**Hand-over after the visit to the space institute**

They need a six-wheeled Mars rover as a principle prototype. It must drive, look around and sample soil in front of engineers and the public. They will take two a year, for sand yards and trade fairs.

**Driving**
- At least 150 m/h on level, dry sand.
- Straight up and down a 30° sand slope.
- Over a 350 mm ledge.

**Working**
- Cameras at least 2.65 m above the ground.
- An arm that reaches 900 mm from its shoulder with 2 kg of tools: close-up camera, dust brush, soil probe and spectrometer. Their instrument modules are all cylinders, 28 mm across and 44 mm long.
- At least 250 W of solar power when parked in full sun on level ground.
- Radio to their ground station: UHF, plus a directional 5.8 GHz link.

**Size and supply**
- Parked for transport: at most 2.2 m long, 2.2 m wide and 2.65 m high.
- Total mass 150 kg.
- 24 V system, to suit their chargers.

**Safety and surroundings**
- A person beside the rover and the radio operator must each be able to stop all drives. It must then hold still on the slope.
- Dry sand and dust, always under a roof or in dry weather. No rain rating.
- Two of their technicians attend every showing.

**Price**
- They have about €160,000 for each rover. There is no separate tooling budget.

**Our means**
We are a builder of special machines with our own machining, welding, sheet work, printing and electronics assembly. Regular suppliers cover castings, forgings, mouldings, formed plastics, spun metal, extrusions, gears, circuit boards and coatings.

## Design

**What the slope does to the rear wheels**

The 30° climb sets most loads. My sum of the pieces is 171 kg, above the 150 kg allowed, so I size for 171. The centre of mass lies about 538 mm up and 69 mm behind the origin. Nose up, it shifts back by 538 × tan 30° = 311 mm, and the rear pair then carries 71% of the weight. Each rear wheel bears about 510 N and must pull 510 × tan 30°, or about 300 N.

**Keeping six wheels on the sand**

A rocker-bogie needs a differential across the body or deck, and its steering axes tilt with its arms. I choose three parallelogram bogies, one on each side and one across the tail. The body then stands on three points, and the legs stay upright.

Each beam has its pins 300 mm from the pivot and turns ±30°, which gives 2 × 300 × sin 30° = 300 mm between its wheels. The ledge needs 350 mm, so the legs also swing. At 45° a leg of 246 mm lifts its wheel by another 72 mm, for 372 mm in all.

The beams are milled from 7075. The rear axle is 42CrMo4, 30 mm across. An estimated 330 N m bends it where it leaves its block. A 16 mm bore passes that section and leaves a modulus of 2,440 mm³, so the stress is 135 MPa. A tube 50.8 mm across runs through the frame between the side pivots, so that their moments do not bend the side plates.

**One drive idea, eighteen times**

Every leg swings, steers and drives. A planetary gearhead would need a separate output bearing for the tilt. A strain wave unit brings its own crossed roller bearing, so each axis gets one behind a 26 mm brushed gearmotor with brake and encoder. Two unit sizes cover all eighteen axes, which suits the price.

| Axis | Needs | Has |
|---|---|---|
| Wheel | 300 N × 0.17 m = 51 N m | 52 rated, 90 peak |
| Steering | 300 N × 0.17 m offset = 51 N m | 52 rated, 90 peak |
| Leg swing, standing | 300 N × 0.416 m = 125 N m | 140 rated |
| Leg swing, stepping | 192 N m, estimated | 220 peak |

The steering bearing also takes tilt. The wheel's weight acts 170 mm to the side and its pull 193 mm below, which makes √(87² + 58²) = 105 N m of the 128 allowed. Lip seals keep sand out of the outputs.

**Wheels without a mould**

Twelve wheels a year do not pay for a casting tool, and milling a drum 340 mm across and 210 mm wide turns most of a billet into chips. The rim is spun from 1.9 mm 6061. Twenty laser-cut zigzag ribs are brazed on, and rim and ribs are then aged together. A lip stiffens the open edge. The 7075 spoke disc screws on from outside.

**250 W inside 2.2 m**

The cells give 36 W from 48 pieces of 76 × 58 mm, or 170 W/m². Cheaper ones of 25 W would make 300 W in all, but only 258 W at 60 °C, which is too little once the sun is below 75°. The roof is under 1 m², so it could never give 250 W. A fixed panel of about 2.2 × 1.2 m could, but its cells would lie open to sand and knocks on every drive and in transport. Two discs of 845 mm radius also can, but spread they span 3.44 m. Each is therefore cut into six 60° panels that fold into a stack over the deck, where every cell lies covered between two panels.

Motors on all ten folds would add ten drives. The price and the two technicians decide for opening them by hand. Weight holds three folds of each wing on their stops, and two 9.5 mm steel bolts lock each of the others. With 35 N m on a pair, each bolt sees 17.5 N m ÷ 85 mm³ = 206 MPa. The panels are aramid honeycomb in an ABS frame between 0.3 mm aluminium skins.

**A tall mast and a long arm**

A fixed pole with cameras at 2.65 m would carry the top of its head above the 2.65 m limit for transport, so the mast has a pitch joint and an elbow. Parked, its lower link lies back along the deck.

Arm, mast and dish use hollow-shaft servo actuators in three sizes, with their cables inside.
- **Shoulder:** 2 kg at 1.086 m takes 21 N m. The arm's own weight brings this to an estimated 49 N m, against 50 rated.
- **Arm elbow:** an estimated 24 N m, against 25.
- **Wrist:** 2 kg at 0.145 m takes 3 N m, against 8.
- **Mast elbow:** with the pole level, an estimated 21 N m, against 25. The mast's pitch joint sees little more, against 50.

Arm and mast each turn on two thin ball bearings 34 mm apart. A tilt of 50 N m puts 1.5 kN on each.

**Frame and skin for two a year**

The frame is welded from laser-cut 6061 plate, which needs no tooling and changes with a file. Two formed ABS shells cover it, with a T-strip of EPDM in the seam. The nose hood, the mast's collar and the instrument housings are printed in PA12. So are two screwed covers, without which the arm's turret and the plugs under its foot would lie open to sand from below. Parts with bearing or reducer seats are turned or milled.

**Stopping, power and leads**

A 25.6 V battery feeds the drives through two contactors in series. The stop button and the radio each open both channels of a safety relay. When power goes, the brakes set, while the computer stays on. Six driver boards serve one leg each.

Each leg has its own harness, which parts into three leads under the beam. On the sides it loops beside the pivot. Arm and mast leads pass the hollow shafts with their plugs on. Two helix antennas serve UHF, and a steerable dish serves 5.8 GHz.

**Building and servicing**

1. Weld and bore the frame, legs and joints, and build the drive cartridges on the bench.
2. Fit the deck's posts and the mast's foot, lower the frame into the tub, and fit the pivots.
3. Lift in both electronics trays from below. They come out again through the belly hatch, still plugged in.
4. Pin the legs to the beams, slide the beams on, and set the rods until the legs are parallel.
5. Close the shell, then add dish, mast, antennas and arm, and the wings last.

**Check against the brief**

The model that follows lacks the changes asked for below, and can't be released until they are settled.

| Target | Verdict |
|---|---|
| 150 m/h | Gearing gives 19°/s at 170 mm radius, or 203 m/h, which leaves a quarter for slip; to be tested on sand |
| 30° slope, straight | Missed until the wheel drives are stronger. Tipping allows it with everything stowed (48° nose up, 35° nose down), and the rover comes down tail first, since 35° leaves only 5°. A rear wheel needs 51 of its 52 N m before the sand's own drag, so torque and grip are to be tested. The wheel drives need a higher rating at the same speed, set by that test, and will weigh more; the steering, also at 51 of 52 N m, must be tested with that weight |
| 350 mm ledge | Travel is 372 mm between front and middle wheels, but the belly stands only 293 mm up, and the rear wheels meet the ledge together, where their beam can't help; grip and clearance must be worked out for each pair, and the climb is to be tested |
| Cameras at 2.65 m | Height met: 2.95 m; raising the mast is to be tested |
| Arm, 900 mm and 2 kg | Reach met: 1,086 mm; load to be tested. The probe measures soil, but nothing picks it up; the buyer must say whether that will do as sampling |
| 28 × 44 mm modules | Met: seats 28.15 mm across, to be reamed after printing, with a shoulder 44 mm behind the module's face |
| 250 W solar | The cells are rated at 12 × 36 W = 432 W with the sun square to them. At 60 °C, 432 W × 43 V ÷ 50 V leaves 372 W, and 372 W × sin 43° still gives 253 W with the sun 43° up, before the charger's loss and any shadow of mast or dish; output when hot or in lower sun is to be tested |
| Radio links | To be tested |
| Parked size | Met: 1.80 × 1.98 × 2.42 m |
| 150 kg | Missed: 171 kg; 21 kg, and whatever stronger drives add, must come out of frame, legs and shells, with their strength and the tipping angles worked out again, or the buyer must say whether the higher mass will do |
| 24 V | Met: 25.6 V battery; it charges at 28.8 V, so their chargers are to be tested with it |
| Two ways to stop, hold on slope | Provided by radio and by one button on the tail. That is out of reach from beside the nose, so further buttons must be added in series with it; to be tested |
| Dry sand and dust | The steering and wheel drives are sealed, and covers close the arm's turret and the plugs under the arm's foot from below. The six swing drives are sealed only at their outputs: their motors and plugs stand open beside the legs, as do the plugs under the dish's foot, and all of these must get covers. The 1 mm seams of the arm's, mast's and dish's joints, the gaps where posts, leads and the arm's ledge pass the shells, and the tub's holes behind the tail plate are open too and need seals; to be tested |
| €160,000 | Not costed; this must be done before release, with the shells' moulds and the rims' spinning chuck in the price; hand-folded wings, shared drives, and cut and printed parts without tooling serve it |

**Weak spots that stay open**
- Ordinary gearheads of the arm's sizes give about 30 N m at the shoulder and 15 at the elbow. The mast's elbow, which needs 21, depends on the same units. Before the arm carries its full load or the mast is raised, the supplier must confirm the higher ratings, and the arm's own weight must be measured, since the estimates leave 1 N m at its shoulder and elbow. If either falls short, larger actuators must go in, with wider barrels and more mass.
- On the worst slant the rover tips at 28°. It may turn only on slopes up to 20°, and spreads its wings on level ground. With the inertial unit, the computer must enforce the turning limit and the descent tail first, keep mast and arm stowed on slopes, and stop a rover that slews. It must also refuse to drive with a wing open, but can't yet tell that one is. For this the body needs a switch for each wing's top panel, and its place clear of the swinging panels, its mount and its lead must be worked out.
- A wheel on a 10 mm stone sees an estimated 156 MPa, against 170 for the aged drum. That leaves 8% before any shock, so a drum must be loaded this way before release, and its rim made thicker if it yields.
- With a bogie at its stop, the controller, which compares the beam's tilt sensor with the inertial unit, must keep that wheel from steering or swinging far toward the harness loop. How far it may go is to be measured on the first rover.
- Some M5 screw lengths are close, and the coped ends of small necks and sockets have thin tips. Several cut parts need deburring by hand.

design.py (build123d, millimetres) builds the pieces and their assembly, and ends with product, the parts list, where each made piece names the folder of its shop programs. Its other words: bodies: what moves as one, the first standing still; joins: how the copies of a body hold; joints: a tree, each at 0 in the pose drawn; stops: copies that meet at the end of a range; loops: pins that close a linkage; couples: gears, screws, belts and cables; rolls: how it runs on the floor; cables: drawn only; order: each copy with the way it comes from, and how far; show: about six seconds of the product at work; along: threaded on before the wire is fixed; yearly: how many are made in a year; spec: the ratings, loads, sizes and flows of such a product; drives: what moves each axis; tools: tool points with their payload. Part 1 of 5:

FILE: design.py
"""Six-wheeled Mars rover, principle prototype: three parallelogram bogies, six legs that swing, steer and drive
two folding solar wings, a five-axis arm, a folding camera mast and a two-axis dish. x is forward, y to its left."""

import math
from bisect import bisect
from collections import defaultdict, namedtuple
from contextlib import contextmanager, nullcontext
from functools import cache, partial
from itertools import accumulate

from build123d import *


# ---------------------------------------------------------------- screws and fits
# Every screw in a tapped hole goes in with medium threadlocker; through bolts have nuts with nylon inserts.
PITCH = {3: 0.5, 4: 0.7, 5: 0.8, 6: 1, 8: 1.25, 12: 1.75}
CLEAR = {3: 3.4, 4: 4.5, 5: 5.5, 8: 9, 12: 13.5}
CAP_HEAD = {3: (5.5, 2.5), 4: (7, 3), 5: (8.5, 4), 8: (13, 6), 12: (18, 10)}  # head, key
BUTTON_KEY = {3: 2, 4: 2.5, 5: 3, 8: 5}
NUT_FLATS = {6: 10, 8: 13, 12: 18}
SLIP, BOND, LEAD_IN = 0.06, 0.15, 0.5  # play of a pilot, glue line, chamfer
TAPPING_PILOT = {2.9: 2.2, 4.8: 3.7}

# ---------------------------------------------------------------- body
SKIN, SEAM_GAP = 3.65, 1
SEAM_LAP, SEAM_STRIP_T, SEAM_BLADE = 9, 3, 1.3  # the strip inside the seam, and its blade before it is squeezed
# Waterlines: z, dip toward the nose, tail x, nose x, half width, fullness of the tail, fullness of the nose
WAIST = (688, 118, -596, 754, 360, 14, 2.85)
TUB_ROWS = [(295, 0, -385, 520, 262, 8, 3), (297, 0, -415, 585, 281, 8, 3), (318, 0, -470, 660, 306, 8, 3.1), (347, 0, -548, 709, 335, 8, 3.05),
            (400, 0, -585, 734, 350, 11, 2.95), (480, 15, -591, 746, 354.5, 13, 2.9), (585, 65, -593.5, 751, 357.5, 14, 2.87), WAIST]
TOP_ROWS = [(906, 0, -5, 165, 84, 2, 2), (902, 0, -50, 240, 118, 2.1, 2.1), (890, 4, -100, 345, 160, 2.3, 2.2), (872, 12, -160, 450, 203, 2.6, 2.25),
            (852, 24, -330, 535, 246, 4, 2.3), (843, 60, -555, 608, 292, 9, 2.35), (814, 114, -587, 682, 333, 12, 2.4), (757, 127, -593.5, 736, 355, 13, 2.65), WAIST]
WIDEST_X = 110
DIP = [(-700, 0.2), (100, 0), (300, 0.05), (450, 0.24), (600, 0.58), (700, 0.86), (800, 1.12)]  # x, share of a row's dip
RING_POINTS, RING_STEP = 64, 2
BELLY_Z, CROWN_Z = TUB_ROWS[0][0], TOP_ROWS[0][0]
STAND_OFF = 0.8  # fittings stand this far off the formed skin
LID_X, LID_D, LID_T, LID_EDGE, LID_PCD = 80, 156, 6, 4, 110
NICHE_X, NICHE_W, NICHE_BACK, NICHE_Z, NICHE_R = 287, 122, -310, 718, 12
SHELF_Y, SHELF_TOP, SHELF_BOTTOM, REST_PAD_T = -505, 723, 699, 2
RECESS_AT, RECESS_WAY, RECESS_SIZE, RECESS_DEPTH = (689, -205, 432), (0.81, -0.56, -0.17), (104, 122, 10), 18  # in the tub, behind the shoulder
HOOD_Z, HOOD_PLUG_D, HOOD_W = 640, 36, 108
HOOD_SIDE = [(660, 680), (756, 676), (794, 630), (750, 588), (660, 588)]
NOSE_PLATE, NOSE_PLATE_AT, NOSE_PLATE_TILT = (120, 190), (672, 0, 740), 52  # the flat raised panel over the hood
COLLAR_D, COLLAR_Z, COLLAR_BACK, COLLAR_WALL = 96, 850, 45, 3
FRONT_POST_AT, REAR_POST_AT, POST_HEAD_Z, POST_HEAD = (-177, 0), (-570, 0), 970, (30, 60, 14)  # the two posts between the wings; their head's diameter, height and floor
PAD_AT, PAD_D, PAD_Z, PAD_PCD = (259, 130), 64, 899, 48
STRUT_FOOT, STRUT_TOP, STRUT_KNEE, STRUT_SIZE = (-190, 268), (-232, 345), 832, (40, 62)
GROMMET_HOLE, SIDE_GROMMET, TAIL_GROMMET, DECK_GROMMET = 25, (315, 440), (120, 420), (-440, 70)
PASS_D, BOSS_Y = 48, 353.5  # holes in the tub for the pivots, and the collars over them

# ---------------------------------------------------------------- frame
PLATE, SIDE_T, TRAY_T, TAIL_T = 4.76, 6.35, 2.28, 9.53
FRAME_HALF, FLOOR_Z, DECK_Z = 300, 333.4, 786
FRAME_IN, FLOOR_TOP, DECK_UNDER = FRAME_HALF - SIDE_T, FLOOR_Z + PLATE, DECK_Z - PLATE
REAR_WALL_X, MID_WALL_X, FRONT_WALL_X = -545, -90, 350
FLOOR_X, SIDE_X, SHOULDER_X, FRAME_KNEE_Z = (-385, 380, 545), 480, 150, 400
FRONT_WALL_TOP = (215, 680)
GUSSET, LEDGE_RIB = (185, 150), (175, 48)
WING_RIB_X, WING_RIB_H = (-397, -340), 60
HATCH_X, HATCH_W, HATCH_LAP = (-333, 213), 456, 19  # the trays drop out through the belly
HATCH_SCREWS = [(x, s * y) for x, y in ((HATCH_X[0] - 10, 150), (sum(HATCH_X) / 2, HATCH_W / 2 + 10), (HATCH_X[1] + 10, 150)) for s in (-1, 1)]
NOSE_SCREWS = [(440, -60), (440, 60)]
TAIL_X, TAIL_HALF, TAIL_Z = -608, 335, (340, 662)
TAIL_BOLTS = [(s * 275, z) for s in (-1, 1) for z in (435, 630)]
PANEL_PARTS, PANEL_HOLE, PANEL_PASS = {"Reset button": (140, 628), "Stop button": (70, 628), "Main switch": (0, 628), "Charge socket": (-70, 628)}, 22.3, 40
PANEL_GRIP, PANEL_KEY, PANEL_THREAD_L = 4, (3.2, 24.1), 12  # IEC 60947-5-1: a panel of 1 to 6 mm, and the key notch's width and overall size
POST_D, POST_HOLE, WING_POST_D, WING_POST_HOLE = 22.225, 25, 38.1, 41
TRAYS = {"Power tray": ((-215, 0), (230, 450)), "Drive tray": ((65, 0), (290, 450))}
TRAY_RIM, TRAY_Z, EAR, EAR_T, CLINCH_HOLE = 9, FLOOR_Z - TRAY_T, 12, 3, 5.4
# Bought units: tray, place on it, size
CONTACTORS = {"Contactor": (64, 104), "Contactor, second": (64, 182)}
UNITS = {"Battery": ("Power tray", (0, -78), (180, 260, 150)), "Safety relay": ("Power tray", (-32, 92), (100, 22.5, 115)),
         **{name: ("Power tray", spot, (50, 50, 60)) for name, spot in CONTACTORS.items()},
         "Solar charger": ("Drive tray", (38, 172), (80, 70, 30)), "Computer": ("Drive tray", (-64, 130), (120, 130, 45)),
         "Radio": ("Drive tray", (38, 80), (80, 50, 25)), "Inertial unit": ("Drive tray", (102, 62), (42, 42, 25)), "Converter": ("Drive tray", (102, 160), (45, 90, 22))}
COAX_SOCKETS, COAX_PITCH = {"Radio": 3, "Computer": 5}, 16  # one for each antenna and each camera
SERVICE_Z = 700  # a lead that leaves its tray rises to a loop at this height, so that the tray comes down to the ground plugged in
BOARD, BOARD_T, BOARD_INSET, STANDOFF_H = (116, 76), 1.6, 4.5, 12
DRIVER_PLACES = [(x, y) for y in (-180, -100, -20) for x in (-63, 63)]
POWER_BOARD_PLACE = (-32, 160)
# Plugs on the boards
DRIVER_PLUGS = {"swing": (-34, 31), "steering": (0, 31), "wheel": (34, 31), "supply": (-46, -14), "bus in": (18, -31), "bus out": (38, -31), "tilt": (52, -12)}
POWER_PLUGS = {"battery": (-47, -12), "contactor": (-47, 14), **{f"drive {k + 1}": (-29 + 10 * k, 31) for k in range(8)},
               "charger": (-33, -31), "socket": (-18, -31), "switch": (-7, -31), "converter": (4, -31), "safety": (19, -31), "coil 1": (33, -31), "coil 2": (43, -31)}

# ---------------------------------------------------------------- drive cartridge: z = 0 is the reducer's flange, +z its output
# Faces of a strain wave unit: flange, its bolt circle and screws, spline's pilot, bearing's outside, seal, output's pilot, its bolt circle and screw, pilot of the motor mount
Reducer = namedtuple("Reducer", "size flange pcd screws spline race seal output output_pcd output_screw mount")
LEG_UNIT, WHEEL_UNIT = Reducer(25, 107, 96, 8, 67, 85, 100, 63, 42, 8, 80), Reducer(20, 93, 82, 6, 54, 72, 84, 52, 40, 5, 70)
FLANGE_T, BEARING_Z, OUTPUT_Z, OUTPUT_SCREWS, OUTPUT_BORE = 10, 35, 38, 8, 14
MOUNT_T, PILOT_H, MOUNT_POCKET, MOUNT_POCKET_PCD = 7, 2, (10, 4), 54
MOTOR_D, MOTOR_L, BRAKE_L, MOTOR_PILOT, MOTOR_PCD, SHAFT_D, SHAFT_END = 26, 92, 41, 12, 19, 6, 12  # face of a 26 mm planetary gearhead
MOTOR_Z, GENERATOR_TOP, SHAFT_THREAD = -MOUNT_T - PILOT_H, 15, 9
CUP_Z, WEB_T, CUP_END, CUP_BORE, COVER_T, COVER_PCD, COVER_THREAD = 17, 6, 84, 92, 2.5, 99, 7
LEG_L, LEG_Z, LEG_D, LEG_BORE, LEAD_Z, LEAD_HOLE = 196, 50, 44, 37, 58, 12
LEAD_D, PLUG_HOLE, SEAL_SQUEEZE, LEAD_PLUG = 4, 20, 0.8, (14, 36, 10)  # a lead passes the holes of its cup with its plug on
SWING_PLUG_AT = (60, -85)  # it hangs in its lead beside the motor
SEAL_Z, ENCODER_Z, ENCODER_SEAT, ENCODER_RING, READER_D = 27, 29, 78, 84, 96  # the ring is smaller than the seal's bore, so the cup slides over it
CUP_FLOOR, ENCODER_WIRE_R, ENCODER_WIRE_HOLE = BEARING_Z + 0.5, 42.5, 6

# ---------------------------------------------------------------- wheel, in its cartridge's coordinates
AXLE_Z, WHEEL_W, WHEEL_FACE, EDGE_R, CROWN_R, RIM_T, RIM_CORNER, RIM_HOLE_R = 170, 210, 79, 151, 166.8, 1.9, 4, 132
RIM_LIP_R, RIM_LIP_TURN = 135, 80  # a lip stiffens the open edge: 510 N on a stone give 105 MPa there, and 156 at the crown, of the 170 that the aged drum bears
CROWN_ARC = ((WHEEL_W / 2) ** 2 + (CROWN_R - EDGE_R) ** 2) / (2 * (CROWN_R - EDGE_R))
RIBS, RIB_T, RIB_W, RIB_LEGS, RIB_LEG, RIB_SWING = 20, 3.04, 3.6, 6, 33, 10
DISC_T, DISC_R, DISC_HUB_R, DISC_BORE, SPOKE_PAIRS, SPOKE_W, SPOKE_SPREAD = 6.35, 145, 52, 24, 8, 5, (6, 15)
RIM_PCD, HUB_RING_PCD = 279, 92
DISC_Z = WHEEL_FACE  # the spokes lie on the outside of the rim's flange
HUB_D, HUB_CAP_D, HUB_CAP_T = 62, 54, 3

# ---------------------------------------------------------------- bogies: origin on the beam's pivot, z along it, y up
FRONT_X, MIDDLE_X, SIDE_LEG_Y, REAR_LEG_Y = 645, -15, 406, 366
PIVOT_X = (FRONT_X + MIDDLE_X) / 2
RING_T, LUG_R, ARM_R = 31, 14, 11  # a hanger's thickness, its eye, and half the width of its arms
REAR_RELIEF, REAR_THROAT, REAR_FILLET = (52, 70), 42, 10  # a rear hanger: length and height of the relief over its drive, and where its arms part
SWING_Z = AXLE_Z + LEG_Z + LEG_L
PIN_UP, ROD_UP, ROD_X, BOGIE_RANGE = 68, 44, 22, 30
RING_OUT = LEG_Z + MOUNT_T + RING_T / 2  # from a leg's axis to the middle of its hanger ring
BEAM_HALF, BEAM_W, BEAM_H, BEAM_HUB_R = 300, 34, 22, 23
FORK_W, FORK_L, FORK_DEPTH, FORK_PLAY = 50, 35, 24, 0.4
BEAM_Z = SWING_Z + PIN_UP
SIDE_REACH, REAR_REACH = (FRONT_X - MIDDLE_X) / 2 - BEAM_HALF, REAR_LEG_Y + RING_OUT - BEAM_HALF
# The bogies share the load, so the rover stands on the middle of each side's two treads and of the rear pair. Stowed, it tips at 48 degrees nose up, 35 nose down,
# 32 sideways and 28 on the worst slant: it takes a 30 degree slope straight, turns on 20 degrees at most, and spreads its wings on level ground.
PIN_D, PIN_HEAD, PIN_CLIP, BUSH_D, BUSH_L = 16, (22, 3), (12, 23, 1.3), 18, 30  # the clip is DIN 6799: groove, outside, thickness
AXLE_D, PIVOT_BUSH = 30, (34, 16, 42, 2)  # a flanged bush: across, length, flange across and thick
PIN_SEAT, AXLE_SEAT, AXLE_PLAY = PIN_D - 0.03, AXLE_D - 0.06, 0.1  # both seats are press fits
AXLE_THREAD, THRUST_Z = 16, BEAM_W / 2 + PIVOT_BUSH[3] + AXLE_PLAY
BLOCK_HALF, BLOCK_Y, BLOCK_Z = 31, (-26, 58), (-57, -THRUST_Z)
STOP_Y = BEAM_H / 2 / math.cos(math.radians(BOGIE_RANGE)) + BLOCK_HALF * math.tan(math.radians(BOGIE_RANGE))
BALL_W, PIVOT_COVER_T, SIGHT_HOLE, SIGHT_UP = 12, 6.35, 6, 10
CLEVIS_W, CLEVIS_ROOM = BALL_W + 0.2, 14.5  # each rod end lies between two cheeks, on the plain shank of a shoulder screw
ROD_PIN_HOLE, ROD_PIN_SCREW, ROD_PIN_THREAD, HANGER_PIN_L, BLOCK_PIN_L = 8.03, 6, 11, 30, 40  # ISO 7379
ROD_D, ROD_END_L, ROD_IN, ROD_THREAD, ROD_SCREW = 9.525, 36, 12, 22, 8
STUB_D, STUB_UP, STUB_SCREW, STUB_THREAD, DOWEL_D, DOWEL_L, DOWEL_X, DOWEL_IN = 44.45, 34, 12, 22, 8, 20, 15.5, 11
DOWEL_SEAT, DOWEL_SLIP = 7.97, 8.03
CROSS_TUBE, CROSS_WALL, STUB_IN, STUB_PLAY, STUB_BORE, CROSS_BOLTS, CROSS_BOLT_HOLE = 50.8, 3.175, 80, 0.25, (30, 150), (20, 55), 8.1
STUB_L = SIDE_LEG_Y + RING_OUT + BLOCK_Z[0] + PILOT_H - FRAME_HALF + STUB_IN
REAR_X = TAIL_X + BLOCK_Z[0]
TILT_SENSOR_X, JUNCTION_X, TIES, HARNESS_D = -90, 213, (-190, -140, 190), 8  # what hangs under a beam
LOOP_X, LOOP_DROP, LOOP_IN = (50, 140), 90, -26
TILT_SENSOR, JUNCTION, BOX_EAR, JUNCTION_SOCKET = (20, 20, 9), (20, 30, 14), 10, (10, 8)
JUNCTION_BOOT, JUNCTION_PITCH = (7, 8), 9  # three leads leave a junction block side by side

# ---------------------------------------------------------------- arm, mast and dish
# Barrel across, actuator across, half of the joint's length, screw, bolt circle, hollow shaft, rated and peak N m, degrees a second
Size = namedtuple("Size", "name barrel case half screw pcd hollow rated peak speed")
LARGE, MEDIUM, SMALL = Size("Large", 60, 52, 74, 5, 36, 12, 50, 75, 5), Size("Medium", 53, 45, 68, 4, 32, 12, 25, 38, 5), Size("Small", 46, 36, 57, 3, 22, 10, 8, 12, 10)
CHAMBER, BARREL_WEB, CAP_T, CAP_SPIGOT, SOCKET_IN, WIRE_IN, WIRE_HOLE, JOINT_GAP = 22, 5, 3, 5, 31, 20.5, 11, 0.5
PORT_D, PORT_IN = 8, 6.5  # the opening over an actuator's socket or pigtail, and its distance from the rim
# Each length of the loom is threaded with its plugs on: they pass every bush, port and hollow shaft
WIRE_DEPTH, BUSH_BORE, TRUNK_PLUG, COAX_PLUG, CONTACT_L = 9, 9, (6, 13), (3.6, 13), 4
PIGTAIL_LANE, COAX_PLUG_LANES, PLUGS_OUT, SPLICE_OUT, UNDER_POT = 8, ((-6, 0), (-4, 5), (-4, -5)), 14, 45, 7  # the plugs under a yaw pot
COAX_D, TRUNK_D, TRUNK_LANE = 1.2, 3.5, (-1.3, 0)  # in a joint's hollow shaft: a camera's micro-coax, and the lead for supply and bus
COAX_LANES = ((2.7, 0), (2.3, 1.3), (2.3, -1.3))
CORD, GLAND, GROOVE_W = 1.5, 1.2, 2  # a cap's O-ring is squeezed by a fifth
OUTPUT_L, NECK_ROOM, POT_FLOOR, YAW_POT_D, SMALL_POT_D = 12, 14, 5, 68, 44
YAW_BEARING, YAW_SPACER, YAW_LID = (50, 62, 6), 28, 6  # two 6710 bearings in a yaw pot take the arm's 50 N m of tilt, 1.5 kN each
ARM_AT, SHOULDER_Z, UPPER_ARM, FOREARM = (757, -220), 454, 465, 476
ARM_TUBE, ARM_WALL, ARM_SOCKET_D, SOCKET_L, SPIGOT_L = 41.275, 1.6, 44, 58, 30
LEDGE_X, LEDGE_W, LEDGE_T, LEDGE_SUNK = (437, 797), 110, 25.4, (9, 5)
LEDGE_BOLTS = [(x, ARM_AT[1] + y) for x in (458, 515) for y in (-12, 36)]
LEDGE_WIRE = (486, ARM_AT[1] + 12)
PLUG_COVER_X, PLUG_COVER = 625, (304, 52, 14.5)  # the trough round the plugs under the ledge; it ends above the belly cover's underside
TURRET_W, TURRET_H, TURRET_WALL, TOOL_FLANGE, TOOL_SCREWS = 66, 86, 5, (60, 74, 6), (32, 60)
SENSOR_D, SENSOR_L = 28, 44  # cameras and instruments
BRUSH_D, BRUSH_L, BRUSH_SPINDLE = 44, 18, (6, 12)
NEEDLE_AT, NEEDLE_D, NEEDLE_Z, NEEDLE_WIRE_Z = (-21, -10), 6, (90, 140), 62
MAST_AT, MAST_Z, MAST_LEAN = (530, -30), 917, 1.5
MAST_TUBE, MAST_WALL, MAST_SOCKET_D, MAST_SOCKET_IN = 31.75, 1.2, 38, 25
CRANK_BACK, CRANK_POST, CRANK_UP, CRANK_T = 112, 52, 62, 40
MAST_LOWER, MAST_SPLICE, MAST_UPPER, SLEEVE_L = 626, 550, 1215, 110
HEAD_SIZE, HEAD_WALL, HEAD_EYES = (250, 66, 64), 2.5, (-90, 0, 90)
DISH_X, DISH_TILT, DISH_UP, DISH_D, DISH_DEPTH, RADOME_T, BALL_R, STALK_D = -832, 25, 188, 240, 58, 2, 46, 34
DISH_POSTS, DISH_POST_H, BRACKET_T = [(-455, 0), (-522, -28), (-522, 28)], 72, 9.53  # the bracket between the wings
ANTENNA_H, ANTENNA_D, HELIX_R, HELIX_Z, HELIX_WIRE, CROSS_T, CROSS_W, FEED_Z, FEED_D, FEED_GAP = 193, 22, 42, (36, 184), 2.5, 1.52, 4, 168, 34, 12

# ---------------------------------------------------------------- wings: origin on the hub, x along the middle of the stack
WING_HUB, WING_TURN, WING_Z, WING_R, WING_HUB_R, SECTORS = (-432, 875), 5.5, 926, 845, 118, 6
WING_SKIN, WING_CORE, WING_GAP, WING_EDGE = 0.3, 14, 3.4, 3
CORE_EDGE, CORE_SPINE = 8, 14  # the frame round the honeycomb
BACK_T, BACK_EDGE, BACK_RIB, BACK_RIBS = 2, 22, 14, (400, 615)
PANEL_T = WING_CORE + 2 * WING_SKIN
# An odd fold carries 46 N m at most, as a couple across the panel's thickness: 1.1 kN at each pin against the hinges' feet
HINGES, HINGE_L, HINGE_LEAF, HINGE_FOOT = (215, 535, 790), 72, 22, (12, 15.5)
# Each leaf has two tapped bosses, which stand in metal inserts of the panel; a screw from the far side enters its boss by 6 mm
HINGE_SCREWS, HINGE_SCREW, HINGE_BOSS = [(s * 24, 15) for s in (-1, 1)], (4, 10), (7, 7)
INSERT_D, INSERT_SEAT, INSERT_HEAD, PAD_WALL = 11.112, (7.1, 7.5), (8, 3.5), 6  # the bores for boss and head: across, deep
# Two sliding bolts lock each even fold open, and two more close the ring. Fold 2 carries 35 N m at most: 210 MPa in each bolt
BOLTS, BOLT_D, BOLT_L, BOLT_NOSE, BOLT_THROW, BOLT_GROOVE = (410, 665), 9.525, 74, (6, 3.5), 40, (8.5, 63)
KNOB_D, KNOB_L, KNOB_AT, KNOB_PLAY, PLUNGER_D, PLUNGER_L = 4, 14, 69, 0.8, 4, 5
BOLT_BLOCK_W, BOLT_BORE, KEEPER_L, KEEPER_HOLE = 20, 9.6, 40, (12.8, 9.8, 36)  # the keeper's hole is oblong, and takes a bolt 1.6 to either side
# A pair of magnets under the skins holds each fold shut on a bumper: 48 N or 33 N m, against the 15 N m of three hanging panels
CATCH_AT, CATCH_D, BUMPER = (824, 42), 20, (12.7, 3.5)
INSERT_DRILL, CATCH_DRILL, BOLT_BLOCK_PLAY = 11.3, 20.24, 0.5  # the frame is drilled for inserts and magnets (51/64 inch), and its cut slots clear a bolt's blocks on each side
OUTRIGGER, OUTRIGGER_WALL, OUTRIGGER_X = (76.2, 50.8), 3.175, (118, 780)
WING_POSTS, WING_SCREWS = (625, 745), (175, 320, 465)
OUTRIGGER_HOLES = ((WING_POSTS, 15, CLEAR[8]), (WING_SCREWS, CLEAR[5], 12))  # places, diameter above, diameter below
BOWL_R, BOWL_FOOT_R, BOWL_H, BOWL_Z = 116, 66, 84, -9
CELL, CELL_GAP, CELL_ROWS, CELLS_FROM = (76, 58), 4, 8, 155


# ================================================================ helpers
def frame(origin=(0, 0, 0), z=(0, 0, 1), x=None):
    return Plane(origin, x_dir=x, z_dir=z).location


def circle_points(pcd, count, start=0):
    return [(pcd / 2 * math.cos(a), pcd / 2 * math.sin(a)) for a in (math.radians(start + 360 * k / count) for k in range(count))]


def corners(length, width):
    return [(sx * length / 2, sy * width / 2) for sx in (-1, 1) for sy in (-1, 1)]


def mirrored(half):
    """An outline that is symmetric about x, from its upper half."""
    return [*half, *((x, -y) for x, y in reversed(half) if y)]


def chamfered(profile):
    """The corners of a turned profile (r, z); a third number chamfers that corner."""
    points = []
    for k, (r, z, *cut) in enumerate(profile):
        for other in (profile[k - 1], profile[(k + 1) % len(profile)]) if cut else ():
            share = cut[0] / math.dist((r, z), other[:2])
            points.append((r + (other[0] - r) * share, z + (other[1] - z) * share))
        points += [] if cut else [(r, z)]
    return points


def outline(points, radius=0, plane=Plane.XY):
    area = sum(a[0] * b[1] - a[1] * b[0] for a, b in zip(points, [*points[1:], points[0]]))
    with BuildSketch(plane) as sketch:
        Polygon(*(points if area > 0 else points[::-1]), align=None)
        if radius:
            fillet(sketch.vertices(), radius)
    return sketch.sketch


def section(profile):
    return outline(chamfered(profile), plane=Plane.XZ)


def ring_profile(outside, inside, z0, z1, edge=LEAD_IN):
    cut = (edge,) if edge else ()
    return [(inside / 2, z0), (outside / 2, z0, *cut), (outside / 2, z1, *cut), (inside / 2, z1)]


UP, DOWN = (Align.CENTER, Align.CENTER, Align.MIN), (Align.CENTER, Align.CENTER, Align.MAX)
FLIP = Rot(180, 0, 0)


def bore(d, depth):
    """A hole down from each current location."""
    Cylinder(d / 2, depth, align=DOWN, mode=Mode.SUBTRACT)


def tapped(d, depth):
    """A blind thread, drilled three pitches deeper."""
    bore(d, depth)
    bore(round(d - PITCH[d], 1), depth + 3 * PITCH[d])


def countersunk(d, depth):
    """A clearance hole for an ISO 10642 head."""
    bore(CLEAR[d], depth)
    Cone(CLEAR[d] / 2, 1.12 * d, 1.12 * d - CLEAR[d] / 2, align=DOWN, mode=Mode.SUBTRACT)


def at(points, z, flip=False):
    return Locations(*(Pos(x, y, z) * (FLIP if flip else Rot()) for x, y in points))


def round_corners(sketch, radius):
    """Fillets every sharp corner of a sketch, so that a cutter can follow it."""
    def sharp(vertex):
        a, b = (e.tangent_at(Vector(vertex)) for e in sketch.edges() if any(vertex.is_same(v) for v in e.vertices()))
        return abs(a.dot(b)) < 0.999
    fillet([v for v in sketch.vertices() if sharp(v)], radius)


# ================================================================ body
def smooth(table, x):
    """The row at x, on curves that pass through a table's rows and never overshoot them."""
    xs = [row[0] for row in table]
    k = min(max(bisect(xs, x) - 1, 0), len(xs) - 2)

    def slope(i, j):
        rates = [(table[m + 1][j] - table[m][j]) / (xs[m + 1] - xs[m]) for m in (i - 1, i) if 0 <= m < len(xs) - 1]
        return 2 * rates[0] * rates[-1] / (rates[0] + rates[-1]) if rates[0] * rates[-1] > 0 else 0
    h = xs[k + 1] - xs[k]
    t = (x - xs[k]) / h
    return [(1 + 2 * t) * (1 - t) ** 2 * table[k][j] + t * (1 - t) ** 2 * h * slope(k, j) + t * t * (3 - 2 * t) * table[k + 1][j] + t * t * (t - 1) * h * slope(k + 1, j)
            for j in range(1, len(table[0]))]


def waterline(row):
    """Evenly spaced points round one row of the body, from the middle of the tail."""
    z, dip, tail, nose, half, full_tail, full_nose = row
    widest, fine, side = min(WIDEST_X, (tail + nose) / 2 + 25), [], []
    for k in range(721):
        c, s = -math.cos(k * math.pi / 720), math.sin(k * math.pi / 720)
        reach, n = (nose - widest, full_nose) if c > 0 else (widest - tail, full_tail)
        r = (abs(c) ** n + abs(s) ** n) ** (-1 / n)
        fine.append((widest + reach * r * c, half * r * s))
    run = [0, *accumulate(math.dist(a, b) for a, b in zip(fine, fine[1:]))]
    for k in range(RING_POINTS // 2 + 1):
        s = run[-1] * k / (RING_POINTS // 2)
        i = min(bisect(run, s) - 1, 719)
        x, y = (a + (b - a) * (s - run[i]) / (run[i + 1] - run[i]) for a, b in zip(fine[i], fine[i + 1]))
        side.append((x, y, z - dip * smooth(DIP, x)[0]))
    return side + [(x, -y, z) for x, y, z in side[-2:0:-1]]


@cache
def skin_net(which, inset=0.0, gap=0.0):
    """Rings of poles for the "tub" or the "top", from its flat end to the waist, set in by inset and ending gap short of the seam."""
    rows, way = (TUB_ROWS, 1) if which == "tub" else (TOP_ROWS, -1)
    table = [(k, *(v for p in waterline(row) for v in p)) for k, row in enumerate(rows)]
    last, net = (len(rows) - 1) * RING_STEP, []
    rings = [[Vector(*flat[i:i + 3]) for i in range(0, len(flat), 3)] for flat in (smooth(table, k / RING_STEP) for k in range(last + 1))]
    for k, ring in enumerate(rings):
        net.append([])
        for i, p in enumerate(ring):
            along = (p - rings[max(k - 1, 0)][i]).normalized() if k else Vector()
            along += (rings[k + 1][i] - p).normalized() if k < last else Vector()
            inward = (ring[(i + 1) % RING_POINTS] - ring[i - 1]).cross(Vector(0, 0, way) if k == last else along).normalized() * way
            q = p + inward * inset
            net[-1].append(Vector(q.X, q.Y, p.Z + way * inset if k == 0 else p.Z - way * gap if k == last else q.Z))
    return net


def bezier_span(a, b, c, d):
    return [(a + b * 4 + c) / 6, (b * 2 + c) / 3, (b + c * 2) / 3, (b + c * 4 + d) / 6]


def ring_spans(ring):
    return [bezier_span(*(ring[(j + k) % RING_POINTS] for k in range(4))) for j in range(RING_POINTS)]


def skin_faces(net):
    """One smooth surface over a net of poles, as bicubic patches with a flat end, and the curves of its open edge."""
    net = [[a * 2 - b for a, b in zip(net[0], net[1])], *net, [a * 2 - b for a, b in zip(net[-1], net[-2])]]
    rows = [ring_spans(ring) for ring in net]
    faces = [Face.make_bezier_surface([bezier_span(*(rows[i + k][j][m] for k in range(4))) for m in range(4)]) for i in range(len(net) - 3) for j in range(RING_POINTS)]
    return faces + [Face(Wire([Edge.make_bezier(*poles) for poles in rows[1]]))], rows[-2]


def shell(which):
    (outside, outer_edge), (inside, inner_edge) = (skin_faces(skin_net(which, inset, SEAM_GAP / 2)) for inset in (0.0, SKIN))
    return Solid(Shell(outside + inside + [Face.make_bezier_surface([a, b]) for a, b in zip(outer_edge, inner_edge)])).fix()


@cache
def envelope(gap=STAND_OFF):
    """The whole body, grown by the gap that its fittings keep."""
    return Solid(Shell([face for which in ("tub", "top") for face in skin_faces(skin_net(which, -gap))[0]])).fix()


def make_seam_strip():
    """A T-section: its blade fills the seam, and its bar laps both shells from inside."""
    def edge(which, inset, reach):
        *_, before, last = skin_net(which, inset, SEAM_BLADE / 2)
        ring = [p + (q - p) * (reach / abs(q.Z - p.Z)) for p, q in zip(last, before)]
        return ring_spans(ring)
    half = [(1.0, 0), (SKIN + BOND, 0), (SKIN + 2 * BOND, SEAM_LAP), (SKIN + SEAM_STRIP_T, SEAM_LAP)]
    edges = [edge("tub", *p) for p in half] + [edge("top", *p) for p in reversed(half)]
    return Solid(Shell([Face.make_bezier_surface([a, b]) for k, spans in enumerate(edges) for a, b in zip(edges[k - 1], spans)])).fix()


def wing_frame(side):
    """side is -1 on the right and 1 on the left."""
    return Pos(WING_HUB[0], side * WING_HUB[1], WING_Z) * Rot(0, 0, -side * (90 - WING_TURN))


def strut_frame(side):
    return frame((STRUT_FOOT[0], side * STRUT_FOOT[1], 0), x=(STRUT_TOP[0] - STRUT_FOOT[0], side * (STRUT_TOP[1] - STRUT_FOOT[1]), 0))


WING_POST_AT = [tuple((wing_frame(side) * Pos(r, 0, 0)).position)[:2] for side in (-1, 1) for r in WING_POSTS]
LID_POST_AT = [(LID_X + x, y) for x, y in circle_points(LID_PCD, 3)]
PADS = [(PAD_AT[0], side * PAD_AT[1]) for side in (-1, 1)]
DECK_GROMMETS = [(DECK_GROMMET[0], side * DECK_GROMMET[1]) for side in (-1, 1)]
TAIL_GROMMETS = [(side * TAIL_GROMMET[0], TAIL_GROMMET[1]) for side in (-1, 1)]
SIDE_GROMMETS = {side: ((SIDE_GROMMET[0], side * 345.4, SIDE_GROMMET[1]), (0.087, side, -0.072)) for side in (-1, 1)}  # middle of the skin, and the way out
TOP_GROMMETS = {side: ((DECK_GROMMET[0], side * DECK_GROMMET[1], 841.3), (-0.07, 0, 1)) for side in (-1, 1)}
STUB_Z = BEAM_Z + STUB_UP


def niche_plan(play=0.0):
    return outline([(NICHE_X + x, NICHE_BACK - 110 + y) for x, y in corners(NICHE_W - 2 * play, 220 - 2 * play)[:2] + corners(NICHE_W - 2 * play, 220 - 2 * play)[:1:-1]], NICHE_R - play)


def collar_plan(play=0.0):
    with BuildSketch() as plan:
        with Locations((MAST_AT[0] - COLLAR_BACK / 2, MAST_AT[1])):
            SlotCenterToCenter(COLLAR_BACK, COLLAR_D + 2 * play)
    return plan.sketch


def top_openings():
    """Plan of the openings for mast collar, antenna pads and wing struts."""
    with BuildSketch() as plan:
        add(collar_plan(BOND))
        with Locations(*PADS):
            Circle(PAD_D / 2 + BOND)
        with Locations(strut_frame(-1), strut_frame(1)):
            RectangleRounded(STRUT_SIZE[0] + 2 * BOND, STRUT_SIZE[1] + 2 * BOND, 8 + BOND)
    return plan.sketch


def make_top_shell():
    with BuildPart() as cuts:
        extrude(Pos(0, 0, DECK_Z) * top_openings(), 150)
        extrude(Pos(0, 0, NICHE_Z) * niche_plan(), 200)
        for points, d in ((WING_POST_AT, WING_POST_HOLE), ([*DISH_POSTS, FRONT_POST_AT], POST_HOLE), (DECK_GROMMETS, GROMMET_HOLE), (LID_POST_AT, CLEAR[5])):
            with at(points, DECK_Z):
                Cylinder(d / 2, 150, align=UP)
        with Locations(frame((650, 0, HOOD_Z), (1, 0, 0))):
            Cylinder(HOOD_PLUG_D / 2 + 0.25, 150, align=UP)
    with BuildPart() as part:
        add(shell("top"))
        add(cuts.part, mode=Mode.SUBTRACT, clean=False)
    return part.part


def tub_holes():
    """Place, way in and diameter of each hole drilled in the tub."""
    holes = [((x, y, BELLY_Z), (0, 0, 1), CLEAR[5]) for x, y in HATCH_SCREWS + NOSE_SCREWS]
    for side in (-1, 1):
        holes += [((x, side * (WAIST[4] + 5), z), (0, -side, 0), d) for (x, z), d in (((PIVOT_X, STUB_Z), PASS_D), (SIDE_GROMMET, GROMMET_HOLE))]
    tail = [((0, STUB_Z), PASS_D), *((p, PANEL_PASS) for p in PANEL_PARTS.values()), *((p, POST_HOLE) for p in TAIL_BOLTS)]
    tail += [(p, PANEL_PASS) for p in TAIL_GROMMETS]
    return holes + [((WAIST[2] - 5, y, z), (1, 0, 0), d) for (y, z), d in tail]


def ledge_plan(play=0.0):
    half = LEDGE_W / 2 + play
    return outline([(LEDGE_X[0] - play, ARM_AT[1] - half), (LEDGE_X[1] + play, ARM_AT[1] - half), (LEDGE_X[1] + play, ARM_AT[1] + half), (LEDGE_X[0] - play, ARM_AT[1] + half)], 16 + play)


RECESS = frame(RECESS_AT, RECESS_WAY, (-RECESS_WAY[1], RECESS_WAY[0], 0))


def recess_plan(play=0.0):
    width, height, radius = RECESS_SIZE
    with BuildSketch() as plan:
        RectangleRounded(width - 2 * play, height - 2 * play, radius - play)
    return plan.sketch


def make_arm_recess():
    """The shallow pocket that the shoulder swings into."""
    with BuildPart() as part:
        extrude(RECESS * Pos(0, 0, -RECESS_DEPTH - 3) * recess_plan(BOND), 40)
        extrude(RECESS * Pos(0, 0, -RECESS_DEPTH) * recess_plan(3), 40, mode=Mode.SUBTRACT)
        add(envelope(), mode=Mode.INTERSECT, clean=False)
    return part.part


def hatch_plan(lap=0):
    with BuildSketch() as plan:
        with Locations((sum(HATCH_X) / 2, 0)):
            RectangleRounded(HATCH_X[1] - HATCH_X[0] + 2 * lap, HATCH_W + 2 * lap, 11 + 2 * lap)
    return plan.sketch


def make_belly_cover():
    with BuildPart() as part:
        with BuildSketch():
            add(hatch_plan(HATCH_LAP))
            holes(HATCH_SCREWS, CLEAR[5])
        extrude(amount=TRAY_T)
    return part.part


def make_tub():
    with BuildPart() as cuts:
        extrude(Pos(0, 0, FLOOR_Z + 1.5) * ledge_plan(1.5), -60)
        extrude(RECESS * recess_plan(), 30, both=True)
        extrude(Pos(0, 0, BELLY_Z) * hatch_plan(), 10, both=True)
        for place, way, d in tub_holes():
            with Locations(frame(Vector(place) - Vector(way), way)):
                Cylinder(d / 2, 45, align=UP)
    with BuildPart() as part:
        add(shell("tub"))
        add(cuts.part, mode=Mode.SUBTRACT, clean=False)
    return part.part


def make_arm_rest():
    """The niche in the right shoulder, with the shelf that the turret parks over."""
    with BuildPart() as niche:
        extrude(Pos(0, 0, NICHE_Z + BOND) * niche_plan(BOND), 160)
        extrude(Pos(0, 0, SHELF_TOP) * niche_plan(4), 160, mode=Mode.SUBTRACT)
        add(envelope(), mode=Mode.INTERSECT, clean=False)
    with BuildPart() as part:
        for z, inset in ((SHELF_BOTTOM, 10), (SHELF_TOP - 5, 1), (SHELF_TOP, 1)):
            with BuildSketch(Plane.XY.offset(z)):
                with Locations((NICHE_X, SHELF_Y + inset)):
                    RectangleRounded(NICHE_W - 2 * inset, 175, 10, align=(Align.CENTER, Align.MIN))
        loft(ruled=True)
        add(envelope(), mode=Mode.SUBTRACT, clean=False)
        with Locations((NICHE_X, NICHE_BACK - 45, SHELF_TOP)):
            Box(NICHE_W - 4, 70, SHELF_TOP - NICHE_Z - BOND, align=DOWN)
        add(niche.part)
    return part.part


def make_rest_pad():
    with BuildPart() as part:
        with BuildSketch():
            RectangleRounded(92, 110, 6)
        extrude(amount=REST_PAD_T)
    return part.part


def make_nose_hood():
    with BuildPart() as part:
        extrude(outline(HOOD_SIDE, plane=Plane.XZ), HOOD_W / 2, both=True)
        fillet(part.edges(), 5)
        add(envelope(), mode=Mode.SUBTRACT, clean=False)
        with Locations(frame((700, 0, HOOD_Z), (1, 0, 0))):
            Cylinder(HOOD_PLUG_D / 2 + 0.1, 50, align=UP)
            Cylinder(10, 55, align=UP, mode=Mode.SUBTRACT)
        with Locations(hood_eye()):
            bore(SENSOR_D + BOND, SENSOR_L)
    return part.part


def make_nose_plate():
    with BuildPart() as part:
        with BuildSketch(Pos(NOSE_PLATE_AT) * Rot(0, NOSE_PLATE_TILT, 0)):
            RectangleRounded(*NOSE_PLATE, 4)
        extrude(amount=-30)
        fillet(part.faces().sort_by(SortBy.AREA)[-2:].edges(), 1)
        add(envelope(BOND), mode=Mode.SUBTRACT, clean=False)
    return part.part


def hood_eye():
    """The hazard camera looks forward and down, out of the hood's lower face."""
    (x0, z0), (x1, z1) = HOOD_SIDE[2:4]
    return frame((0.6 * x0 + 0.4 * x1, 0, 0.6 * z0 + 0.4 * z1), (z0 - z1, 0, x1 - x0))


def make_lid():
    with BuildPart() as part:
        Cylinder(LID_D / 2, LID_T, align=UP)
        fillet(part.edges().sort_by(Axis.Z)[-1], LID_EDGE)
        with at(circle_points(LID_PCD, 3), LID_T):
            countersunk(5, LID_T)
    return part.part


def make_mast_collar():
    """The level seat round the mast's foot: it stands out of the shell in front, and is sunk into it behind."""
    with BuildPart() as part:
        extrude(Pos(0, 0, DECK_Z) * collar_plan(), CROWN_Z - DECK_Z)
        extrude(Pos(0, 0, DECK_Z) * collar_plan(-COLLAR_WALL), CROWN_Z - DECK_Z, mode=Mode.SUBTRACT)
        add(envelope(), mode=Mode.INTERSECT, clean=False)
        extrude(Pos(0, 0, DECK_Z) * collar_plan(), COLLAR_Z - DECK_Z)
        extrude(Pos(0, 0, DECK_Z) * collar_plan(-COLLAR_WALL), COLLAR_Z - DECK_Z - COLLAR_WALL, mode=Mode.SUBTRACT)
        with at([MAST_AT], COLLAR_Z):
            bore(YAW_POT_D + 1, COLLAR_WALL)
    return part.part


POST_HEAD_PROFILE = ring_profile(POST_HEAD[0], CLEAR[8], 0, POST_HEAD[1], 1.5)


def make_post_head():
    with BuildPart() as part:
        revolve(section(POST_HEAD_PROFILE), Axis.Z)
        with Locations((0, 0, POST_HEAD[1])):
            bore(CAP_HEAD[8][0] + 1, POST_HEAD[1] - POST_HEAD[2])
    return part.part


def make_antenna_pad():
    height = PAD_Z - DECK_Z
    with BuildPart() as part:
        revolve(section([(6, 0), (PAD_D / 2, 0, 1), (PAD_D / 2, height, 1), (19, height), (19, height - 16), (PAD_D / 2 - 3, height - 26), (PAD_D / 2 - 3, 5), (6, 5)]), Axis.Z)
        with at(circle_points(PAD_PCD / 2, 2), 5):
            bore(CLEAR[5], 5)
        with at(circle_points(PAD_PCD, 3), height):
            bore(TAPPING_PILOT[2.9], 14)
    return part.part


STRUT_SCREW = (-12, 0)


def make_wing_strut():
    lean = math.dist(STRUT_FOOT, STRUT_TOP)
    with BuildPart() as part:
        for x, z in ((0, DECK_Z), (0, STRUT_KNEE + 18), (lean, WING_Z - BOND)):
            with BuildSketch(Plane.XY.offset(z)):
                with Locations((x, 0)):
                    RectangleRounded(*STRUT_SIZE, 8)
        loft(ruled=True)
        with at([STRUT_SCREW], WING_Z):
            bore(10, WING_Z - DECK_Z - 10)
            bore(CLEAR[5], WING_Z - DECK_Z)
    return part.part


BOSS_PROFILE = [(STUB_D / 2 + BOND, 0), (31, 0), (31, 6), (25, 20), (STUB_D / 2 + BOND, 20)]


def make_pivot_boss():
    """The collar that closes the tub's hole round a pivot stub."""
    with BuildPart() as part:
        revolve(section(BOSS_PROFILE), Axis.Z)
    return part.part


# ================================================================ frame
def window(x0, x1, y0, y1, radius=25):
    with Locations(((x0 + x1) / 2, (y0 + y1) / 2)):
        RectangleRounded(x1 - x0, y1 - y0, radius, mode=Mode.SUBTRACT)


def holes(points, d):
    with Locations(*points):
        Circle(d / 2, mode=Mode.SUBTRACT)


def make_frame_side():
    with BuildPart() as part:
        with BuildSketch():
            add(outline([(FLOOR_X[0], FLOOR_Z), (FLOOR_X[1], FLOOR_Z), (SIDE_X, FRAME_KNEE_Z), (SIDE_X, 620), (SHOULDER_X, DECK_UNDER), (REAR_WALL_X, DECK_UNDER), (REAR_WALL_X, FRAME_KNEE_Z)]))
            window(-420, -120, 368, 580)
            window(-60, 255, 368, 580)
            window(378, 455, 425, 605)
            window(-505, -120, 615, 745)
            window(-60, 190, 615, 725)
            holes([(PIVOT_X, STUB_Z)], CROSS_TUBE + 0.3)
            holes([SIDE_GROMMET], GROMMET_HOLE)
        extrude(amount=SIDE_T)
    return part.part


def make_frame_floor():
    with BuildPart() as part:
        with BuildSketch():
            add(outline(mirrored([(FLOOR_X[0], FRAME_IN), (FLOOR_X[1], FRAME_IN), (FLOOR_X[2], 248)])))
            for (x, y), (length, width) in TRAYS.values():
                window(x - length / 2 + 18, x + length / 2 - 18, y - width / 2 + 1, y + width / 2 - 1, 4)
            window(255, 330, -235, 235)
            window(385, 515, 90, 230)
            holes(LEDGE_BOLTS, CLEAR[8])
            holes([LEDGE_WIRE], LEAD_HOLE)
            holes(HATCH_SCREWS + NOSE_SCREWS, CLEAR[5])
            holes([p for name in TRAYS for p in tray_screws(name)], 4)
        extrude(amount=PLATE)
    return part.part


def make_frame_deck():
    with BuildPart() as part:
        with BuildSketch():
            add(outline(mirrored([(REAR_WALL_X, FRAME_HALF), (SHOULDER_X, FRAME_HALF), (FRONT_WALL_X + PLATE, FRONT_WALL_TOP[0]), (MAST_AT[0] + 45, 80)])))
            window(175, 325, -65, 65)
            window(-60, 200, 90, 255)
            window(-60, 200, -255, -90)
            for side in (-1, 1):
                window(-315, -120, *sorted((side * 18, side * 215)))
                window(-510, -420, *sorted((side * 110, side * 274)))
            holes([*WING_POST_AT, *DISH_POSTS, FRONT_POST_AT], CLEAR[8])
            holes(LID_POST_AT, CLEAR[5])
            holes([MAST_AT, port(MEDIUM, MAST_AT), *PADS], LEAD_HOLE)
            holes(DECK_GROMMETS, GROMMET_HOLE)
            holes([(MAST_AT[0] + x, MAST_AT[1] + y) for x, y in circle_points(MEDIUM.pcd, 4, 45)], CLEAR[MEDIUM.screw])
            holes([(x + dx, y + dy) for x, y in PADS for dx, dy in circle_points(PAD_PCD / 2, 2)], 5)
            holes([tuple((strut_frame(side) * Pos(*STRUT_SCREW)).position)[:2] for side in (-1, 1)], 5)
        extrude(amount=PLATE)
    return part.part


def make_rear_bulkhead():
    with BuildPart() as part:
        with BuildSketch():
            add(outline([(-FRAME_IN, FRAME_KNEE_Z), (FRAME_IN, FRAME_KNEE_Z), (FRAME_IN, DECK_UNDER), (-FRAME_IN, DECK_UNDER)]))
            window(-215, 215, 455, 735)
            holes(TAIL_BOLTS, CLEAR[8])
            holes(TAIL_GROMMETS, GROMMET_HOLE)
        extrude(amount=PLATE)
    return part.part

def make_middle_bulkhead():
    with BuildPart() as part:
        with BuildSketch():
            add(outline([(-FRAME_IN, FLOOR_TOP), (FRAME_IN, FLOOR_TOP), (FRAME_IN, DECK_UNDER), (-FRAME_IN, DECK_UNDER)]))
            window(-250, 250, 378, 740, 50)
        extrude(amount=PLATE)
    return part.part


def make_front_bulkhead():
    half, knee = FRONT_WALL_TOP
    with BuildPart() as part:
        with BuildSketch():
            add(outline([(-FRAME_IN, FLOOR_TOP), (FRAME_IN, FLOOR_TOP), (FRAME_IN, knee), (half, DECK_UNDER), (-half, DECK_UNDER), (-FRAME_IN, knee)]))
            window(-125, 125, 385, 590)
            for side in (-1, 1):
                window(*sorted((side * 65, side * 190)), 630, 725)
        extrude(amount=PLATE)
    return part.part


def make_gusset(length, height):
    with BuildPart() as part:
        extrude(outline([(0, 0), (length, 0), (length, 15), (15, height), (0, height)]), PLATE)
    return part.part


def make_wing_rib():
    """Two of them under the deck carry the 100 N m of each spread wing."""
    with BuildPart() as part:
        extrude(outline([(-FRAME_IN, 0), (-FRAME_IN, -30), (-220, -WING_RIB_H), (220, -WING_RIB_H), (FRAME_IN, -30), (FRAME_IN, 0)]), PLATE)
    return part.part


def make_cross_tube():
    """It takes both pivot stubs, so that their moments don't bend the frame's sides."""
    with BuildPart() as part:
        revolve(section(ring_profile(CROSS_TUBE, CROSS_TUBE - 2 * CROSS_WALL, -FRAME_HALF, FRAME_HALF, 0)), Axis.Z)
        with Locations(*(frame((0, CROSS_TUBE / 2, s * (FRAME_HALF - z)), (0, 1, 0)) for s in (-1, 1) for z in CROSS_BOLTS)):
            bore(CROSS_BOLT_HOLE, CROSS_TUBE)
    return part.part


def make_tail_plate():
    with BuildPart() as part:
        with BuildSketch():
            with Locations((0, sum(TAIL_Z) / 2)):
                RectangleRounded(2 * TAIL_HALF, TAIL_Z[1] - TAIL_Z[0], 20)
            holes(TAIL_BOLTS, CLEAR[8])
            holes([(0, STUB_Z)], CLEAR[STUB_SCREW])
            holes([(s * DOWEL_X, STUB_Z) for s in (-1, 1)], DOWEL_SLIP)
            holes(PANEL_PARTS.values(), PANEL_HOLE)
            with Locations(*PANEL_PARTS.values()):
                Rectangle(PANEL_KEY[0], PANEL_KEY[1] - PANEL_HOLE / 2, align=(Align.CENTER, Align.MIN), mode=Mode.SUBTRACT)
            holes(TAIL_GROMMETS, GROMMET_HOLE)
        extrude(amount=TAIL_T)
        with at(PANEL_PARTS.values(), TAIL_T):
            bore(PANEL_PASS, TAIL_T - PANEL_GRIP)
    return part.part


def tray_screws(name, on_tray=False):
    (x, y), (length, width) = TRAYS[name]
    return [(dx + x * (not on_tray), dy + y * (not on_tray)) for dx, dy in corners(length - 2 * TRAY_RIM, width - 40) + corners(length - 2 * TRAY_RIM, width / 3)]


def unit_screws(name):
    _, (x, y), (length, width, _) = UNITS[name]
    return [(x + dx, y + dy) for dx, dy in corners(length - EAR, width + EAR)]


BOARD_HOLES = corners(BOARD[0] - 2 * BOARD_INSET, BOARD[1] - 2 * BOARD_INSET)
BOARD_PLACES = {"Power tray": [POWER_BOARD_PLACE], "Drive tray": DRIVER_PLACES}
STANDOFF_D = 4.2


def make_tray(name):
    with BuildPart() as part:
        with BuildSketch():
            RectangleRounded(*TRAYS[name][1], 8)
            holes(tray_screws(name, True), CLEAR[4])
            for unit in (u for u in UNITS if UNITS[u][0] == name):
                holes(unit_screws(unit), CLINCH_HOLE)
            for x, y in BOARD_PLACES[name]:
                holes([(x + dx, y + dy) for dx, dy in BOARD_HOLES], STANDOFF_D)
        extrude(amount=TRAY_T)
    return part.part


def make_board():
    with BuildPart() as part:
        with BuildSketch():
            Rectangle(*BOARD)
            holes(BOARD_HOLES, 3.2)
        extrude(amount=BOARD_T)
    return part.part


# Posts and spacers: across, length, screw, depth of the thread at each end (none: a clear bore)
POSTS = {"Wing post": (WING_POST_D, WING_Z - OUTRIGGER[1] - DECK_Z, 8, 20), "Dish post": (POST_D, DISH_POST_H, 8, 20), "Lid post": (15.875, CROWN_Z - SKIN - DECK_Z, 5, 14),
         "Tail spacer": (POST_D, REAR_WALL_X - TAIL_X - TAIL_T, 8, 0), "Tub post": (15.875, FLOOR_Z - BELLY_Z - SKIN, 5, 12),
         "Front deck post": (POST_D, POST_HEAD_Z - DECK_Z, 8, 20), "Rear deck post": (POST_D, POST_HEAD_Z - DECK_Z - DISH_POST_H - BRACKET_T, 8, 20)}


def post_profile(name):
    d, length, screw, thread = POSTS[name]
    return ring_profile(d, 0 if thread else CLEAR[screw], 0, length)


def make_post(name):
    _, length, screw, thread = POSTS[name]
    with BuildPart() as part:
        revolve(section(post_profile(name)), Axis.Z)
        if thread:
            with Locations(Pos(0, 0, length), FLIP):
                tapped(screw, thread)
    return part.part


# ================================================================ legs and wheels
MOTOR_HOLES, COVER_HOLES, MOUNT_POCKETS = circle_points(MOTOR_PCD, 3), circle_points(COVER_PCD, 3, 30), circle_points(MOUNT_POCKET_PCD, 8)
SPOKE_ANGLE = math.degrees(math.asin(SPOKE_SPREAD[1] / (RIM_PCD / 2)))
RIM_HOLES, HUB_RING_HOLES = [p for s in (-1, 1) for p in circle_points(RIM_PCD, SPOKE_PAIRS, s * SPOKE_ANGLE)], circle_points(HUB_RING_PCD, SPOKE_PAIRS)
NEXT_CARTRIDGE = frame((0, LEG_L, LEG_Z), (0, 1, 0), (1, 0, 0))  # a leg turns the drive train through a right angle
CUP_D = LEG_UNIT.flange


def flange_holes(unit):
    return circle_points(unit.pcd, unit.screws, 180 / unit.screws)


def output_holes(unit):
    return circle_points(unit.output_pcd, OUTPUT_SCREWS, 180 / OUTPUT_SCREWS)


def mount_profile(unit):
    motor, pilot, spline = (MOTOR_PILOT + SLIP) / 2, (unit.mount - SLIP) / 2, (unit.spline + SLIP) / 2
    return [(motor, MOTOR_Z), (pilot, MOTOR_Z, LEAD_IN), (pilot, -MOUNT_T), (unit.flange / 2, -MOUNT_T, LEAD_IN), (unit.flange / 2, 0, LEAD_IN), (spline, 0, LEAD_IN),
            (spline, -PILOT_H - 0.5), (motor, -PILOT_H - 0.5)]


def seat_profile(unit, chamber):
    """What lies over a reducer's output: its pilot, a chamber, and the seal's seat with its shoulder."""
    pilot = (unit.output + SLIP) / 2
    return [(OUTPUT_BORE / 2, OUTPUT_Z), (pilot, OUTPUT_Z), (pilot, CUP_FLOOR, LEAD_IN), (chamber / 2, CUP_FLOOR), (chamber / 2, SEAL_Z), (unit.seal / 2, SEAL_Z),
            (unit.seal / 2, CUP_Z, 0.8), (unit.flange / 2, CUP_Z, LEAD_IN)]


def leg_profile(unit):
    end, back = -LEG_L + math.sqrt(CUP_D ** 2 - LEG_D ** 2) / 2 - 0.3, -MOUNT_T - FLANGE_T
    return [(LEG_BORE / 2, end), (LEG_D / 2, end), (LEG_D / 2, back - 4), (LEG_D / 2 + 4, back), (unit.flange / 2, back, 1), (unit.flange / 2, -MOUNT_T, LEAD_IN),
            (unit.mount / 2, -MOUNT_T, LEAD_IN), (unit.mount / 2, MOTOR_Z - 0.5), (LEG_BORE / 2, MOTOR_Z - 0.5)]


HUB_HOLES = output_holes(WHEEL_UNIT)
CUP_PROFILE = [*seat_profile(LEG_UNIT, READER_D), (CUP_D / 2, CUP_END, LEAD_IN), (CUP_BORE / 2, CUP_END, LEAD_IN), (CUP_BORE / 2, OUTPUT_Z + WEB_T), (OUTPUT_BORE / 2, OUTPUT_Z + WEB_T)]
HUB_PROFILE = [*seat_profile(WHEEL_UNIT, WHEEL_UNIT.seal - 4), (WHEEL_UNIT.flange / 2, OUTPUT_Z + WEB_T), (HUB_D / 2, OUTPUT_Z + 3 * WEB_T), (HUB_D / 2, DISC_Z, LEAD_IN),
               (DISC_BORE / 2 - 0.15, DISC_Z), (DISC_BORE / 2 - 0.15, DISC_Z + 5, LEAD_IN), (OUTPUT_BORE / 2, DISC_Z + 5)]
CUP_COVER_PROFILE = [(0, CUP_END - PILOT_H), (CUP_BORE / 2 - 0.3, CUP_END - PILOT_H, LEAD_IN), (CUP_BORE / 2 - 0.3, CUP_END), (CUP_D / 2, CUP_END), (CUP_D / 2, CUP_END + COVER_T, LEAD_IN), (0, CUP_END + COVER_T)]
HUB_CAP_PROFILE = [(0, 0), (HUB_CAP_D / 2, 0), (HUB_CAP_D / 2, HUB_CAP_T, LEAD_IN), (0, HUB_CAP_T)]


def make_motor_mount(unit):
    with BuildPart() as part:
        revolve(section(mount_profile(unit)), Axis.Z)
        with at(flange_holes(unit), 0):
            bore(CLEAR[5], MOUNT_T)
        with at(MOTOR_HOLES, -PILOT_H - 0.5):
            countersunk(3, MOUNT_T)
        if unit is LEG_UNIT:
            with at(MOUNT_POCKETS, MOTOR_Z, True):
                bore(*MOUNT_POCKET)
    return part.part


def make_leg_cup():
    with BuildPart() as part:
        revolve(section(CUP_PROFILE), Axis.Z)
        with at(output_holes(LEG_UNIT), OUTPUT_Z + WEB_T):
            bore(CLEAR[LEG_UNIT.output_screw], WEB_T)
        with at(COVER_HOLES, CUP_END):
            tapped(3, COVER_THREAD)
        with Locations(frame((0, CUP_D / 2, LEAD_Z), (0, 1, 0))):
            bore(PLUG_HOLE, CUP_D)
        with Locations((ENCODER_WIRE_R, 0, OUTPUT_Z + WEB_T)):
            bore(ENCODER_WIRE_HOLE, OUTPUT_Z + WEB_T - CUP_FLOOR)
    return part.part


def make_cup_cover(lead=False):
    """On the rear legs the lever hides the cup's hole, and the steering lead enters through the cover."""
    with BuildPart() as part:
        revolve(section(CUP_COVER_PROFILE), Axis.Z)
        with at(COVER_HOLES, CUP_END + COVER_T):
            countersunk(3, COVER_T)
        if lead:
            with Locations((0, 0, CUP_END + COVER_T)):
                bore(PLUG_HOLE, COVER_T + PILOT_H)
    return part.part


def make_leg_tube(unit):
    with BuildPart() as part:
        revolve(section(leg_profile(unit)), Axis.Z)
        with at(flange_holes(unit), -MOUNT_T):
            bore(5, FLANGE_T)
        with Locations(frame((0, 0, -LEG_L), (0, 1, 0))):
            Cylinder(CUP_D / 2, CUP_D, mode=Mode.SUBTRACT)
    return part.part


def make_hub():
    with BuildPart() as part:
        revolve(section(HUB_PROFILE), Axis.Z)
        with at(HUB_HOLES, DISC_Z):
            bore(CLEAR[5], DISC_Z - OUTPUT_Z)
    return part.part


def make_hub_cap():
    with BuildPart() as part:
        revolve(section(HUB_CAP_PROFILE), Axis.Z)
        with at(HUB_HOLES, HUB_CAP_T):
            bore(CLEAR[5], HUB_CAP_T)
    return part.part


def make_hub_ring():
    """It doubles the disc at the roots of the spokes."""
    with BuildPart() as part:
        with BuildSketch():
            Circle(DISC_HUB_R)
            Circle(HUB_RING_PCD - DISC_HUB_R, mode=Mode.SUBTRACT)
            holes(HUB_RING_HOLES, CLEAR[4])
        extrude(amount=RIM_T)
    return part.part
